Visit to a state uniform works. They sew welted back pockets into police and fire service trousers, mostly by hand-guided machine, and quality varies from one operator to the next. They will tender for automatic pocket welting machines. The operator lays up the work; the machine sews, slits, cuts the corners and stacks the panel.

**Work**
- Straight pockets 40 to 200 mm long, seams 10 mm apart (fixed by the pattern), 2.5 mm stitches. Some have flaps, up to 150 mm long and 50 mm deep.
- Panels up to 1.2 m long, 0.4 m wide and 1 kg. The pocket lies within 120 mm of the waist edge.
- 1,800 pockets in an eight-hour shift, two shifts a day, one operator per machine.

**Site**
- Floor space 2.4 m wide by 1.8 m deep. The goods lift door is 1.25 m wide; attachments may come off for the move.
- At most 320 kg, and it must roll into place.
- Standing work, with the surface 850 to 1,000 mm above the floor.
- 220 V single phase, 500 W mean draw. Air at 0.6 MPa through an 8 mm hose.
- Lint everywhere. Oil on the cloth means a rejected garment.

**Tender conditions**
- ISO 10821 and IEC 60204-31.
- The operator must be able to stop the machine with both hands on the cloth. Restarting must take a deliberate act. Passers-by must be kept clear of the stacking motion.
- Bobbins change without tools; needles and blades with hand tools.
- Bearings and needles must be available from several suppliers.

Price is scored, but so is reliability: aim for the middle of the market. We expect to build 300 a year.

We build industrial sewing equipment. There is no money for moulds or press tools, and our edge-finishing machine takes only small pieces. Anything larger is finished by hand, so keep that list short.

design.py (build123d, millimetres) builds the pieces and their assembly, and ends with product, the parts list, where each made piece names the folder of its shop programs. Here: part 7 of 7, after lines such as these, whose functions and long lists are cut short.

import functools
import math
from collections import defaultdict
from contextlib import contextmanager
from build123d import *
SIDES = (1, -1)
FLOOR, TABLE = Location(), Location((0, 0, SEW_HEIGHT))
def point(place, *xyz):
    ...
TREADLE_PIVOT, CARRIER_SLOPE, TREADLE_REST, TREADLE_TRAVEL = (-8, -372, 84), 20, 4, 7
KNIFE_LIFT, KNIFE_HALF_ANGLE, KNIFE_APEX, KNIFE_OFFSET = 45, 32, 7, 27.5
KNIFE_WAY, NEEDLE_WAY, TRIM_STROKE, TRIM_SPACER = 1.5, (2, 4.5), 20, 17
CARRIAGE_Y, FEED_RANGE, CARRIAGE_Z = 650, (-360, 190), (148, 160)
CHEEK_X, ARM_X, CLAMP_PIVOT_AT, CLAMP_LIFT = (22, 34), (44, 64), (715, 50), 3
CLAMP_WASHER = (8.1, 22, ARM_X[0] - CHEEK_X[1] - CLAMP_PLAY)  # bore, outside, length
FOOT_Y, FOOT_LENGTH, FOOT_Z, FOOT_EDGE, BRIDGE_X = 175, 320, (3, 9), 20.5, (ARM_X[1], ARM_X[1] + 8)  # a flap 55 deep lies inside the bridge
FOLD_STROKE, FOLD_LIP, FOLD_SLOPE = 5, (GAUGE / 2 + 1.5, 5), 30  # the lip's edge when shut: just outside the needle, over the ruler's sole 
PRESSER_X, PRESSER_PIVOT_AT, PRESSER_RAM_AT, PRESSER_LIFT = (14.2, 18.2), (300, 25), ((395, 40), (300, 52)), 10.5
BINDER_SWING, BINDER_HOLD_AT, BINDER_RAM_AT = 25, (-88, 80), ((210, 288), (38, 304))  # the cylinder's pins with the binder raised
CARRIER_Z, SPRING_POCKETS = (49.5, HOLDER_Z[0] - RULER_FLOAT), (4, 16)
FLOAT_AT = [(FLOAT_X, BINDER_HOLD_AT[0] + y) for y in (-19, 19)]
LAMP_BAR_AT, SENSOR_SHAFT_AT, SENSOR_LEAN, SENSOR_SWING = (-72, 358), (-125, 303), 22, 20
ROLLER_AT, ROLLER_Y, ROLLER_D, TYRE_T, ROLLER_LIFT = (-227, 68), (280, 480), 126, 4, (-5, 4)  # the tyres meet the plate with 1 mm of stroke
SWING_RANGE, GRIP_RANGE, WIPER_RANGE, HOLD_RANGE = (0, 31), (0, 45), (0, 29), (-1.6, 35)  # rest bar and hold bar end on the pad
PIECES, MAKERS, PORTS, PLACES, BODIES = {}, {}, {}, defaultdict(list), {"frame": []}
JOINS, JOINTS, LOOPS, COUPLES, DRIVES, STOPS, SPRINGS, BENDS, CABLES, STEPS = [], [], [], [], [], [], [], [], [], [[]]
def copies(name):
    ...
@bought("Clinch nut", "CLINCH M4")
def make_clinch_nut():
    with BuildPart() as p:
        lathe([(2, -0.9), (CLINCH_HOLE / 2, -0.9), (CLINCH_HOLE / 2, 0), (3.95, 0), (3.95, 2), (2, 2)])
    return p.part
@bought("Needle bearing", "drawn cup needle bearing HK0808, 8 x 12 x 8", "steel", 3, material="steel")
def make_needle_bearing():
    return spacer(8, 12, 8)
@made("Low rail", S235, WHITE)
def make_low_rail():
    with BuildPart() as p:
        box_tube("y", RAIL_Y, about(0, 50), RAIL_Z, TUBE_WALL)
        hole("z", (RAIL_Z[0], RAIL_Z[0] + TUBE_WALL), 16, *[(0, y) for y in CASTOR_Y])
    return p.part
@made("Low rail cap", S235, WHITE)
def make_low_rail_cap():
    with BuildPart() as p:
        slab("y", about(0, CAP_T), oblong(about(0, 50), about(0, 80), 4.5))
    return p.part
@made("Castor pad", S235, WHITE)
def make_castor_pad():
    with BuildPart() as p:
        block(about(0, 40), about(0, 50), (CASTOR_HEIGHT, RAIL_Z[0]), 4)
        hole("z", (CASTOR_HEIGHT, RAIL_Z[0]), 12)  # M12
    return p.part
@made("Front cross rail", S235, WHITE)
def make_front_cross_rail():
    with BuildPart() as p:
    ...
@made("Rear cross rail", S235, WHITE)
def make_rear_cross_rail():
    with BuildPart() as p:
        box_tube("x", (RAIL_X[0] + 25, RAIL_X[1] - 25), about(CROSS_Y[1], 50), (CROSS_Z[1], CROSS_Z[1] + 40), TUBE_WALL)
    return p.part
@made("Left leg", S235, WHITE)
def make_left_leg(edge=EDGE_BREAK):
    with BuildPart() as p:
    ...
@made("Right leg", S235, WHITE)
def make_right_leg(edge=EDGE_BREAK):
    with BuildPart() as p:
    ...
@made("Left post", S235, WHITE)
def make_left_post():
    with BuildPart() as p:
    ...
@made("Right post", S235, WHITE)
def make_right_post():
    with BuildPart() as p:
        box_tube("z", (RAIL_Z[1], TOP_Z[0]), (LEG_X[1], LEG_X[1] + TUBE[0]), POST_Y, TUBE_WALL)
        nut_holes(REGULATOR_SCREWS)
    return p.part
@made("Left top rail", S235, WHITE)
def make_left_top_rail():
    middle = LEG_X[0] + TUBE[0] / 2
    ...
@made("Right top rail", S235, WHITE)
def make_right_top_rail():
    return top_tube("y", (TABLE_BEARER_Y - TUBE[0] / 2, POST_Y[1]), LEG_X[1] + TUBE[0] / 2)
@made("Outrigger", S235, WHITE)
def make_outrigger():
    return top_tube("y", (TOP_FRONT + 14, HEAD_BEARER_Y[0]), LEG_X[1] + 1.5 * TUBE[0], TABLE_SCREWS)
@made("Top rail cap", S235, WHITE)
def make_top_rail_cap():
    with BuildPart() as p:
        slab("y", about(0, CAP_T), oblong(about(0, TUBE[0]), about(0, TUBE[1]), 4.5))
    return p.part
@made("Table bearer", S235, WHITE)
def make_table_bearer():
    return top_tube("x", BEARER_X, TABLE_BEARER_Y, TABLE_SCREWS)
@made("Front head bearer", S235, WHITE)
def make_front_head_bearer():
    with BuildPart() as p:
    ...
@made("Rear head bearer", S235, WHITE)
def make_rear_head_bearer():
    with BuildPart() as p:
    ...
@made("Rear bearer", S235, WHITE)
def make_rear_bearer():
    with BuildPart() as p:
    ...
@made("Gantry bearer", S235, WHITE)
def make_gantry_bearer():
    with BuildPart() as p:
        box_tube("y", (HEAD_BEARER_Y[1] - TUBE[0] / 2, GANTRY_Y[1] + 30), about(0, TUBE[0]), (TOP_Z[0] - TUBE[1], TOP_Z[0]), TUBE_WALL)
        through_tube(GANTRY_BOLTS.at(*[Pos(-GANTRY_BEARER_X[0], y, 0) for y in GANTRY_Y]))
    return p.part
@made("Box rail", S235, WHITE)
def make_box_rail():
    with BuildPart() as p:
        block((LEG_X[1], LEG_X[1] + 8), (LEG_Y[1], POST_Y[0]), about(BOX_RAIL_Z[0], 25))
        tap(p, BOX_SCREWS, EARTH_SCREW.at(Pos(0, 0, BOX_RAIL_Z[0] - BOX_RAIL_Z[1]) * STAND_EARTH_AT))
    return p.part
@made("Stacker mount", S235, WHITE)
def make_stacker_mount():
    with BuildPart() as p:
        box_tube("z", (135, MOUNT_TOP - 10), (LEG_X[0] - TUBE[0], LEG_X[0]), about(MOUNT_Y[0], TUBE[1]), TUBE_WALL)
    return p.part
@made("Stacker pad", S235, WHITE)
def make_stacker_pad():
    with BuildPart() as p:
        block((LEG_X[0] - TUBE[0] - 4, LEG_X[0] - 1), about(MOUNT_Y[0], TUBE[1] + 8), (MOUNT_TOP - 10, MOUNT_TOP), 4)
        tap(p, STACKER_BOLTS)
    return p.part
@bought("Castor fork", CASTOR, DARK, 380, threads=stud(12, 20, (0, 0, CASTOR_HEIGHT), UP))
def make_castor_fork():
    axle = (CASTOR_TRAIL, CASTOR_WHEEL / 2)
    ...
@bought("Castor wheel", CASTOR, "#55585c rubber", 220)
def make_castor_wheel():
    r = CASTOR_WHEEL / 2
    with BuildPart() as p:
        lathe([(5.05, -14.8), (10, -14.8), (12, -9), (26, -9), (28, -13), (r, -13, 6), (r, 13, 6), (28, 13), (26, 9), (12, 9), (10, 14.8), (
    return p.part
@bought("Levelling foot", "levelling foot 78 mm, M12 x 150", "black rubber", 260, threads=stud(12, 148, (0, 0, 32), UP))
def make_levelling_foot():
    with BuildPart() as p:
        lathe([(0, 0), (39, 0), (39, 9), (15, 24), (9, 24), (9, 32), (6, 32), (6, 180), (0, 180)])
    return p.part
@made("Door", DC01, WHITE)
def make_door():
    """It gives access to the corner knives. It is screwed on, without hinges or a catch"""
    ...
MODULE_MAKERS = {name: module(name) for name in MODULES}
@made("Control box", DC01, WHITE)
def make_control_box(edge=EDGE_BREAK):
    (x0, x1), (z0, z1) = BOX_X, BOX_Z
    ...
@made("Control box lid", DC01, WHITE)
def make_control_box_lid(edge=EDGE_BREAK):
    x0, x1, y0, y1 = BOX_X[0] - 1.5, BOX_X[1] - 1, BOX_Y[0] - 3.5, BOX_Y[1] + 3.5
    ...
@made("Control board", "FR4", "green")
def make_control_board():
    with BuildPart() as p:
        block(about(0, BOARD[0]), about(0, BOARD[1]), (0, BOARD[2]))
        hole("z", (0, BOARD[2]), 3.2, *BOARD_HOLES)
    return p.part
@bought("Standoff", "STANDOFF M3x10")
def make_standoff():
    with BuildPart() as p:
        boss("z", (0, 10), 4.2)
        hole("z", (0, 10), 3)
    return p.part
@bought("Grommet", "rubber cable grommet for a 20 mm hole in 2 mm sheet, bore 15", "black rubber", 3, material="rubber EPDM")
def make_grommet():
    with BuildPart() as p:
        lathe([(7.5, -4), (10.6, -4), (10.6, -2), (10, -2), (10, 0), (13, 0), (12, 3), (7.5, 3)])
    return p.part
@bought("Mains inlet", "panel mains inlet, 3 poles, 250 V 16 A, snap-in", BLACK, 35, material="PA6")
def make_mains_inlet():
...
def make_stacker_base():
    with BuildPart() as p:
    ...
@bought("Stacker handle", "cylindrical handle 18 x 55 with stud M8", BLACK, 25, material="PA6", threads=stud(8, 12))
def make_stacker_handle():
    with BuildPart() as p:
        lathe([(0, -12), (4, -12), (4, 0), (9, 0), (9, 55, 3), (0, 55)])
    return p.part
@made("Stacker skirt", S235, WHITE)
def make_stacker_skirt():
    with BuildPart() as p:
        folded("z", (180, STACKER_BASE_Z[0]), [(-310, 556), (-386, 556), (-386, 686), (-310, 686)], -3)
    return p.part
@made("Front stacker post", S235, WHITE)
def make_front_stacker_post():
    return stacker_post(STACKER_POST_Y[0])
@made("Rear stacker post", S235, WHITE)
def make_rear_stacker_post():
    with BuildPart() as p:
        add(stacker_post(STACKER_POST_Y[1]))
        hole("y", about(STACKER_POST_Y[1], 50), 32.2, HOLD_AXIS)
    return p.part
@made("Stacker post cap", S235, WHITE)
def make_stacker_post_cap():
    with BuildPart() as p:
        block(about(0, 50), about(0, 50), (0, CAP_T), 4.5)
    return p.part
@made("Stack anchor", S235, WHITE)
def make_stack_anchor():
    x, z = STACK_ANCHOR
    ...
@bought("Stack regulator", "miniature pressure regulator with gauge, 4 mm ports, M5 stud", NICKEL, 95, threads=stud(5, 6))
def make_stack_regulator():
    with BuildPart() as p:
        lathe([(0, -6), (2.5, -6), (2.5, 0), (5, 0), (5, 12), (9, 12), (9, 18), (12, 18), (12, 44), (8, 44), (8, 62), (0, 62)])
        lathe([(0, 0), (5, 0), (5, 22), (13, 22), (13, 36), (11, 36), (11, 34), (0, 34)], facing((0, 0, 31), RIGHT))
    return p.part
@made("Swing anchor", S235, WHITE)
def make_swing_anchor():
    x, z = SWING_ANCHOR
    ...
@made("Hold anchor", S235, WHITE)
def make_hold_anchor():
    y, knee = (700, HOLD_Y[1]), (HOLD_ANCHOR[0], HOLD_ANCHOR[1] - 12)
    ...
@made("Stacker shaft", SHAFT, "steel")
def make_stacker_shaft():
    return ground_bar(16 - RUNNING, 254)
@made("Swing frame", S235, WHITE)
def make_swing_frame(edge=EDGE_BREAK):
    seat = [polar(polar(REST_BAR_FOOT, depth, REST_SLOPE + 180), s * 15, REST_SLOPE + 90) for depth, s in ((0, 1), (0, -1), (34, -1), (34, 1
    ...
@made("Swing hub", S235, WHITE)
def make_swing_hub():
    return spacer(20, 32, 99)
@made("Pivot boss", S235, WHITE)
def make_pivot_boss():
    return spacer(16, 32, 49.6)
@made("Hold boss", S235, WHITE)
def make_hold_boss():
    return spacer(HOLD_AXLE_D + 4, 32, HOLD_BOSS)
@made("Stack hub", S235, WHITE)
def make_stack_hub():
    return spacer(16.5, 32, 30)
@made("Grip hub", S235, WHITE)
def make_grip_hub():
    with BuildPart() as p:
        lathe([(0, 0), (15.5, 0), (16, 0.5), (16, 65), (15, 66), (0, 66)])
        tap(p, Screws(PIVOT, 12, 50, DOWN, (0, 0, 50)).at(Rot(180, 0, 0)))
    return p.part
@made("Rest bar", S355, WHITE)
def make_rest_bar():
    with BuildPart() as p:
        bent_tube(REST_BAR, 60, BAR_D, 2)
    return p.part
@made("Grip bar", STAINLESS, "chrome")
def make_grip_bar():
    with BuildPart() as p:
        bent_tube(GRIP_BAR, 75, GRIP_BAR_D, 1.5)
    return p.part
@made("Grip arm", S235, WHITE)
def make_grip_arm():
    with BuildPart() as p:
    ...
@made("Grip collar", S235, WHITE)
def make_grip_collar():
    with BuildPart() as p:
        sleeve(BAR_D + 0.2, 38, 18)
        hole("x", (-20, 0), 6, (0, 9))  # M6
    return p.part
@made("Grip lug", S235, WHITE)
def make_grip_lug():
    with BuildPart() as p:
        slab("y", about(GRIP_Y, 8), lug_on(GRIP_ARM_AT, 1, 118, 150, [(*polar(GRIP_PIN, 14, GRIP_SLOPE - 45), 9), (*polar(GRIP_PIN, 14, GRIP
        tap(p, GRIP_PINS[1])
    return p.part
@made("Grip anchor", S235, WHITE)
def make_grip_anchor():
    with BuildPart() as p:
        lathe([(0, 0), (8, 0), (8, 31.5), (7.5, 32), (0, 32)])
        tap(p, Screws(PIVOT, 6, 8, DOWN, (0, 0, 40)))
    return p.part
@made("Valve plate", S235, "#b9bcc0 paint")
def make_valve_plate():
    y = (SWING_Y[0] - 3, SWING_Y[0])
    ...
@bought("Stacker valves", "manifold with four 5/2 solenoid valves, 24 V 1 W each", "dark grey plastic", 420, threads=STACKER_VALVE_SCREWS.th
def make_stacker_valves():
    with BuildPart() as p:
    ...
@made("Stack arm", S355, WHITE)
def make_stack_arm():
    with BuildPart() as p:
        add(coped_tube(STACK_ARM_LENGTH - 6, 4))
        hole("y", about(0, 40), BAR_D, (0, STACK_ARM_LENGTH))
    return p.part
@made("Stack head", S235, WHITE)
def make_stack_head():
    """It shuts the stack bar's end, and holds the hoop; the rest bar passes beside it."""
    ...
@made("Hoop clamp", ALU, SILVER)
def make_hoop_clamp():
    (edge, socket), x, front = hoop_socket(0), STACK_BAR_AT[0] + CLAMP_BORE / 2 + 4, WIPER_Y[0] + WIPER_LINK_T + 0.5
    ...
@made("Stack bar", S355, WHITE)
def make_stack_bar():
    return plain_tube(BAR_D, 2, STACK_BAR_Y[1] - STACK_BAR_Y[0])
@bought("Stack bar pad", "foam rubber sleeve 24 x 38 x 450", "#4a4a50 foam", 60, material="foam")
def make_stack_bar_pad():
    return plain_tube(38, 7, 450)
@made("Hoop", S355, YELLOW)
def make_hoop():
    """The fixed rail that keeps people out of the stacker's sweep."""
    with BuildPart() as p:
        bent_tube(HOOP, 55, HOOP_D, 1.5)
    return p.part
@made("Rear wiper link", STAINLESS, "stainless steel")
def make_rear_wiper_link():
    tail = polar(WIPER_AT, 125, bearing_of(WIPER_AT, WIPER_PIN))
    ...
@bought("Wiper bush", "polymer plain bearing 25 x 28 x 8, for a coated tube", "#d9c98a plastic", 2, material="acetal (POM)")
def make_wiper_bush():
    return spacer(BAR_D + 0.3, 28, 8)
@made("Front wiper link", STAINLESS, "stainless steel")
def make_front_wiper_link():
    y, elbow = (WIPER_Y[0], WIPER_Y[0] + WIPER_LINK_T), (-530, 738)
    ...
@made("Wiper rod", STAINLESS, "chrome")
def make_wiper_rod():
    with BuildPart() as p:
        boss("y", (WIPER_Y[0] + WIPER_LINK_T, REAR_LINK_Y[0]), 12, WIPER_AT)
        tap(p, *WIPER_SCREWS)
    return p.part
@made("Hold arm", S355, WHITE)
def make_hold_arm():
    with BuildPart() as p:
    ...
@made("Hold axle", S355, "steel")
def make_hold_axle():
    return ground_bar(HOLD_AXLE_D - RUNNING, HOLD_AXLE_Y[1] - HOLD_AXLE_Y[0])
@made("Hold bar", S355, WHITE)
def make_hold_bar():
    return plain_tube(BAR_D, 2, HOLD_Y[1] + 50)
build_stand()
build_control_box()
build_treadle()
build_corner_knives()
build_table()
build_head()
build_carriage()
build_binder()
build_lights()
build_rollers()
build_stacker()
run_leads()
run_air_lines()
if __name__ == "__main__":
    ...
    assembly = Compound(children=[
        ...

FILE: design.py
        *copies("Left sewing plate"),  # Left sewing plate
        *copies("Wood screw 3x16"),  # Wood screw 3x16
        *copies("Right sewing plate"),  # Right sewing plate
        *copies("Bobbin lid"),  # Bobbin lid
        *copies("Edge plate"),  # Edge plate
        *copies("Edge bracket"),  # Edge bracket
        *copies("Gantry"),  # Gantry
        *copies("Beam"),  # Beam
        *copies("Guide rail"),  # Guide rail
        *copies("Guide block"),  # Guide block
        *copies("Stop plate"),  # Stop plate
        *copies("Carriage stop"),  # Carriage stop
        *copies("Idler plate"),  # Idler plate
        *copies("Feed idler hub"),  # Feed idler hub
        *copies("Feed idler"),  # Feed idler
        *copies("Cap screw M8x40"),  # Cap screw M8x40
        *copies("Feed motor bracket"),  # Feed motor bracket
        *copies("Feed motor stator"),  # Feed motor stator
        *copies("Feed motor rotor"),  # Feed motor rotor
        *copies("Feed pulley"),  # Feed pulley
        *copies("Feed belt"),  # Feed belt
        *copies("Carriage plate"),  # Carriage plate
        *copies("Carriage cheek"),  # Carriage cheek
        *copies("Belt clamp"),  # Belt clamp
        *copies("Home sensor"),  # Home sensor
        *copies("Clamp cylinder barrel"),  # Clamp cylinder barrel
        *copies("Clamp cylinder rod"),  # Clamp cylinder rod
        *copies("Shoulder screw 8x10"),  # Shoulder screw 8x10
        *copies("Clamp guide washer"),  # Clamp guide washer
        *copies("Clamp arm"),  # Clamp arm
        *copies("Bush 12x16x39.8"),  # Bush 12x16x39.8
        *copies("Clamp foot"),  # Clamp foot
        *copies("Folder body"),  # Folder body
        *copies("Folder plate"),  # Folder plate
        *copies("Folding plate"),  # Folding plate
        *copies("Countersunk screw M3x8"),  # Countersunk screw M3x8
        *copies("Reflective tape"),  # Reflective tape
        *copies("Cap screw M3x25"),  # Cap screw M3x25
        *copies("Foot bridge"),  # Foot bridge
        *copies("Countersunk screw M4x16"),  # Countersunk screw M4x16
        *copies("Sole"),  # Sole
        *copies("Presser pivot spacer"),  # Presser pivot spacer
        *copies("Presser shoe"),  # Presser shoe
        *copies("Shoe sponge"),  # Shoe sponge
        *copies("Flap presser"),  # Flap presser
        *copies("Shoulder screw 5x30"),  # Shoulder screw 5x30
        *copies("Presser anchor spacer"),  # Presser anchor spacer
        *copies("Presser cylinder barrel"),  # Presser cylinder barrel
        *copies("Presser cylinder rod"),  # Presser cylinder rod
        *copies("Shoulder screw 5x25"),  # Shoulder screw 5x25
        *copies("Shoulder screw 5x7"),  # Shoulder screw 5x7
        *copies("Shoulder screw 12x40"),  # Shoulder screw 12x40
        *copies("Shoulder screw 8x40"),  # Shoulder screw 8x40
        *copies("Cap screw M6x60"),  # Cap screw M6x60
        *copies("Belt guard"),  # Belt guard
        *copies("Idler hood"),  # Idler hood
        *copies("Button screw M5x10"),  # Button screw M5x10
        *copies("Head loom clip"),  # Head loom clip
        *copies("Carriage loom clip"),  # Carriage loom clip
        *copies("Top cover"),  # Top cover
        *copies("Button screw M6x12"),  # Button screw M6x12
        *copies("Blue cover"),  # Blue cover
        *copies("Binder arm"),  # Binder arm
        *copies("Bush 12x16x19.6"),  # Bush 12x16x19.6
        *copies("Ruler holder"),  # Ruler holder
        *copies("Countersunk screw M5x20"),  # Countersunk screw M5x20
        *copies("Ball bush"),  # Ball bush
        *copies("Ruler spring"),  # Ruler spring
        *copies("Ruler carrier"),  # Ruler carrier
        *copies("Shoulder screw 8x30"),  # Shoulder screw 8x30
        *copies("Ruler stem"),  # Ruler stem
        *copies("Ruler sole"),  # Ruler sole
        *copies("Lamp post"),  # Lamp post
        *copies("Side plate spacer"),  # Side plate spacer
        *copies("Side plate"),  # Side plate
        *copies("Binder cylinder lug"),  # Binder cylinder lug
        *copies("Button screw M5x16"),  # Button screw M5x16
        *copies("Nose guard"),  # Nose guard
        *copies("Lead clamp"),  # Lead clamp
        *copies("Button screw M5x8"),  # Button screw M5x8
        *copies("Cap screw M6x35"),  # Cap screw M6x35
        *copies("Pivot cap"),  # Pivot cap
        *copies("Shoulder screw 12x50"),  # Shoulder screw 12x50
        *copies("Binder cylinder barrel"),  # Binder cylinder barrel
        *copies("Binder cylinder rod"),  # Binder cylinder rod
        *copies("Sensor link"),  # Sensor link
        *copies("Sensor plate"),  # Sensor plate
        *copies("Button screw M4x10"),  # Button screw M4x10
        *copies("Eye bracket"),  # Eye bracket
        *copies("Flap eye"),  # Flap eye
        *copies("Sensor shaft"),  # Sensor shaft
        *copies("Lamp bar"),  # Lamp bar
        *copies("Sensor cylinder anchor"),  # Sensor cylinder anchor
        *copies("Sensor cylinder barrel"),  # Sensor cylinder barrel
        *copies("Sensor cylinder rod"),  # Sensor cylinder rod
        *copies("Sensor pin spacer"),  # Sensor pin spacer
        *copies("Shoulder screw 6x8"),  # Shoulder screw 6x8
        *copies("Shoulder screw 6x16"),  # Shoulder screw 6x16
        *copies("Cross clamp"),  # Cross clamp
        *copies("Light bar"),  # Light bar
        *copies("Light holder"),  # Light holder
        *copies("Marking light"),  # Marking light
        *copies("Moving light"),  # Moving light
        *copies("Roller arm"),  # Roller arm
        *copies("Cap screw M6x40"),  # Cap screw M6x40
        *copies("Roller knuckle"),  # Roller knuckle
        *copies("Roller bracket"),  # Roller bracket
        *copies("Knuckle boss"),  # Knuckle boss
        *copies("Cap screw M8x35"),  # Cap screw M8x35
        *copies("Roller lifter body"),  # Roller lifter body
        *copies("Roller lifter plate"),  # Roller lifter plate
        *copies("Cap screw M4x35"),  # Cap screw M4x35
        *copies("Roller gearbox"),  # Roller gearbox
        *copies("Roller motor"),  # Roller motor
        *copies("Roller worm"),  # Roller worm
        *copies("Roller worm wheel"),  # Roller worm wheel
        *copies("Lift plate"),  # Lift plate
        *copies("Cap screw M5x22"),  # Cap screw M5x22
        *copies("Cap screw M4x25"),  # Cap screw M4x25
        *copies("Roller shaft"),  # Roller shaft
        *copies("Roller"),  # Roller
        *copies("Roller tyre"),  # Roller tyre
        *copies("Stacker base"),  # Stacker base
        *copies("Stacker skirt"),  # Stacker skirt
        *copies("Front stacker post"),  # Front stacker post
        *copies("Rear stacker post"),  # Rear stacker post
        *copies("Stacker post cap"),  # Stacker post cap
        *copies("Stack anchor"),  # Stack anchor
        *copies("Swing anchor"),  # Swing anchor
        *copies("Hold anchor"),  # Hold anchor
        *copies("Hold boss"),  # Hold boss
        *copies("Stack hub"),  # Stack hub
        *copies("Stack arm"),  # Stack arm
        *copies("Stack bar"),  # Stack bar
        *copies("Stack head"),  # Stack head
        *copies("Bush 20x24x20"),  # Bush 20x24x20
        *copies("Swing frame"),  # Swing frame
        *copies("Swing hub"),  # Swing hub
        *copies("Pivot boss"),  # Pivot boss
        *copies("Rest bar"),  # Rest bar
        *copies("Grip anchor"),  # Grip anchor
        *copies("Bush 16x20x30"),  # Bush 16x20x30
        *copies("Bush 12x16x49.6"),  # Bush 12x16x49.6
        *copies("Valve plate"),  # Valve plate
        *copies("Grip hub"),  # Grip hub
        *copies("Grip arm"),  # Grip arm
        *copies("Grip lug"),  # Grip lug
        *copies("Grip collar"),  # Grip collar
        *copies("Grip bar"),  # Grip bar
        *copies("Rear wiper link"),  # Rear wiper link
        *copies("Wiper bush"),  # Wiper bush
        *copies("Stack bar pad"),  # Stack bar pad
        *copies("Hoop clamp"),  # Hoop clamp
        *copies("Hoop"),  # Hoop
        *copies("Front wiper link"),  # Front wiper link
        *copies("Shoulder screw 6x5"),  # Shoulder screw 6x5
        *copies("Wiper rod"),  # Wiper rod
        *copies("Stacker shaft"),  # Stacker shaft
        *copies("Set collar 16"),  # Set collar 16
        *copies("Hold arm"),  # Hold arm
        *copies("Hold bar"),  # Hold bar
        *copies("Hold axle"),  # Hold axle
        *copies("Set collar 20"),  # Set collar 20
        *copies("Stacker cylinder barrel"),  # Stacker cylinder barrel
        *copies("Stacker cylinder rod"),  # Stacker cylinder rod
        *copies("Grip cylinder barrel"),  # Grip cylinder barrel
        *copies("Grip cylinder rod"),  # Grip cylinder rod
        *copies("Wiper cylinder barrel"),  # Wiper cylinder barrel
        *copies("Wiper cylinder rod"),  # Wiper cylinder rod
        *copies("Hold cylinder barrel"),  # Hold cylinder barrel
        *copies("Hold cylinder rod"),  # Hold cylinder rod
        *copies("Stacker valves"),  # Stacker valves
        *copies("Stack regulator"),  # Stack regulator
        *copies("Stacker handle"),  # Stacker handle
    ])

    def both(name, value):
        return {f"{side} {name}": value for side in ("right", "left")}

    knives, trimmers = ("front corner knife", "rear corner knife"), ("needle thread trimmer", "bobbin thread trimmer")
    product = {
        "name": "Automatic pocket welting machine",
        "yearly": 300,

        "pieces": {name: PIECES[name] for name in PLACES},
        "bodies": BODIES, "joins": JOINS, "joints": JOINTS, "loops": LOOPS, "couples": COUPLES,
        "drives": DRIVES, "stops": STOPS, "springs": SPRINGS, "bends": BENDS, "order": STEPS[0],
        "tools": [{"on": f"Clamp foot-{k + 1}", "at": point(TABLE * CLAMP_RAISED, side * 24, FOOT_Y, 0), "payload_kg": 0.5} for k, side in enumerate(SIDES)],
        # Mains 220 V 10 A: inlet, isolator, breaker, filter; the contactor then feeds the servo drive and the 48 V 10 A supply.
        # Servo drive (4 A, 12 A peak): sewing motor by a power lead, its ring encoder by a second lead. No axis has a brake.
        # 48 V 10 A: feed drive (6 A motor and encoder in one lead), and three stepper drives for centre knife (2 A), knife spacing and rollers (2.8 A each).
        # The servo drive also works the three tension release solenoids (3 W each) and reads the two thread monitors, by a third lead; a broken thread stops the knives.
        # 24 V 4.5 A, before the contactor: safety relay, control board, touch panel, sixteen valves (1 W each), flap eyes, moving light,
        # and the sensors of treadle, air pressure, carriage home, knife up, spacing home and corner knives down; the last three block the feed.
        # 5 V 1 A from the board's converter: processor, step and direction lines, marking lights.
        # Stop: both contacts of the knee switch go to the safety relay, which stays off until the reset button is pressed. Its contacts, each in two channels, break at once the 24 V that the board's stop plug passes to the valves,
        # which dumps the air and tells the board to halt the motors; 0.2 s later the delayed ones break the contactor's coil (whose mirror contact it watches) and the servo drive's torque input. There is no fan.
        # Earth: from the inlet to a stud in the box, and from studs of their own to the lid, the stand and the motor housing; the isolator's lead carries it to that bracket.
        # Air 0.5 MPa: filter regulator, manifold, a second regulator for the clamps, one on the manifold for the rollers' nip, two tubes to each of seventeen cylinders.
        # The flap pressers share one valve, the trimmers another. The foot valve lifts the hold bar; the hand valve blows lint off the hooks.
        "cables": CABLES,
        "tolerances": {  # the ruler's two pins must run freely in both ball bushes, and the clamp arms between their washers; each pair of holes is cut in one set-up
            "Ruler holder": {"general": "ISO 2768-mK", "features": [{"at": (x, y, BINDER_HOLD_AT[1]), "position": 0.02} for x, y in FLOAT_AT]},
            "Ruler carrier": {"general": "ISO 2768-mK", "features": [{"at": (x, y, sum(CARRIER_Z) / 2), "position": 0.04} for x, y in FLOAT_AT]},
            "Clamp guide washer": {"general": "ISO 2768-mK", "datums": [(CLAMP_WASHER[0], 0, 0)], "features": [{"at": (CLAMP_WASHER[0], 0, CLAMP_WASHER[2]), "place": 0.03}]}},
        "spec": {"grams": 270000, "volts": 220, "watts": 500},
        "show": [  # one pocket: fetch the work, clamp it, lay and fold the welt, sew and slit, trim, cut the corners, roll out and stack
            {"move": {"feed": FEED_RANGE[0], "flap sensors": SENSOR_SWING}, "seconds": 0.7},
            {"move": {**both("clamp", CLAMP_LIFT), "treadle": TREADLE_TRAVEL}, "seconds": 0.3},
            {"move": {"binder": BINDER_SWING, **both("flap presser", PRESSER_LIFT), "treadle": 0}, "seconds": 0.4},
            {"move": {**both("folding plate", FOLD_STROKE), **both("flap presser", 0), "flap sensors": 0}, "seconds": 0.3},
            {"move": {"feed": -230, "knife spacing": -40}, "seconds": 0.3},
            {"move": {"feed": -120, "main shaft": 2880, "centre knife": 1440}, "seconds": 1.4, "steady": True},
            {"move": {"feed": 30, **both("folding plate", 0)}, "seconds": 0.4},
            {"move": {**dict.fromkeys(knives, KNIFE_LIFT), **dict.fromkeys(trimmers, TRIM_STROKE), "binder": 0}, "seconds": 0.3},
            {"move": dict.fromkeys(knives + trimmers, 0), "seconds": 0.2},
            {"move": {**both("clamp", 0), "roller lift": ROLLER_LIFT[0]}, "seconds": 0.3},
            {"move": {"rollers": 360, "hold bar": HOLD_RANGE[1]}, "seconds": 0.5},
            {"move": {"stacker swing": SWING_RANGE[1], "roller lift": 0}, "seconds": 0.6},
            {"move": {"stacker grip": GRIP_RANGE[1]}, "seconds": 0.4},
            {"move": {"stacker grip": 0, "wiper": WIPER_RANGE[1]}, "seconds": 0.4},
            {"move": {"stacker swing": 0, "wiper": 0}, "seconds": 0.6},
            {"move": {"hold bar": 0, "feed": 0, "knife spacing": 0}, "seconds": 0.4}],
    }
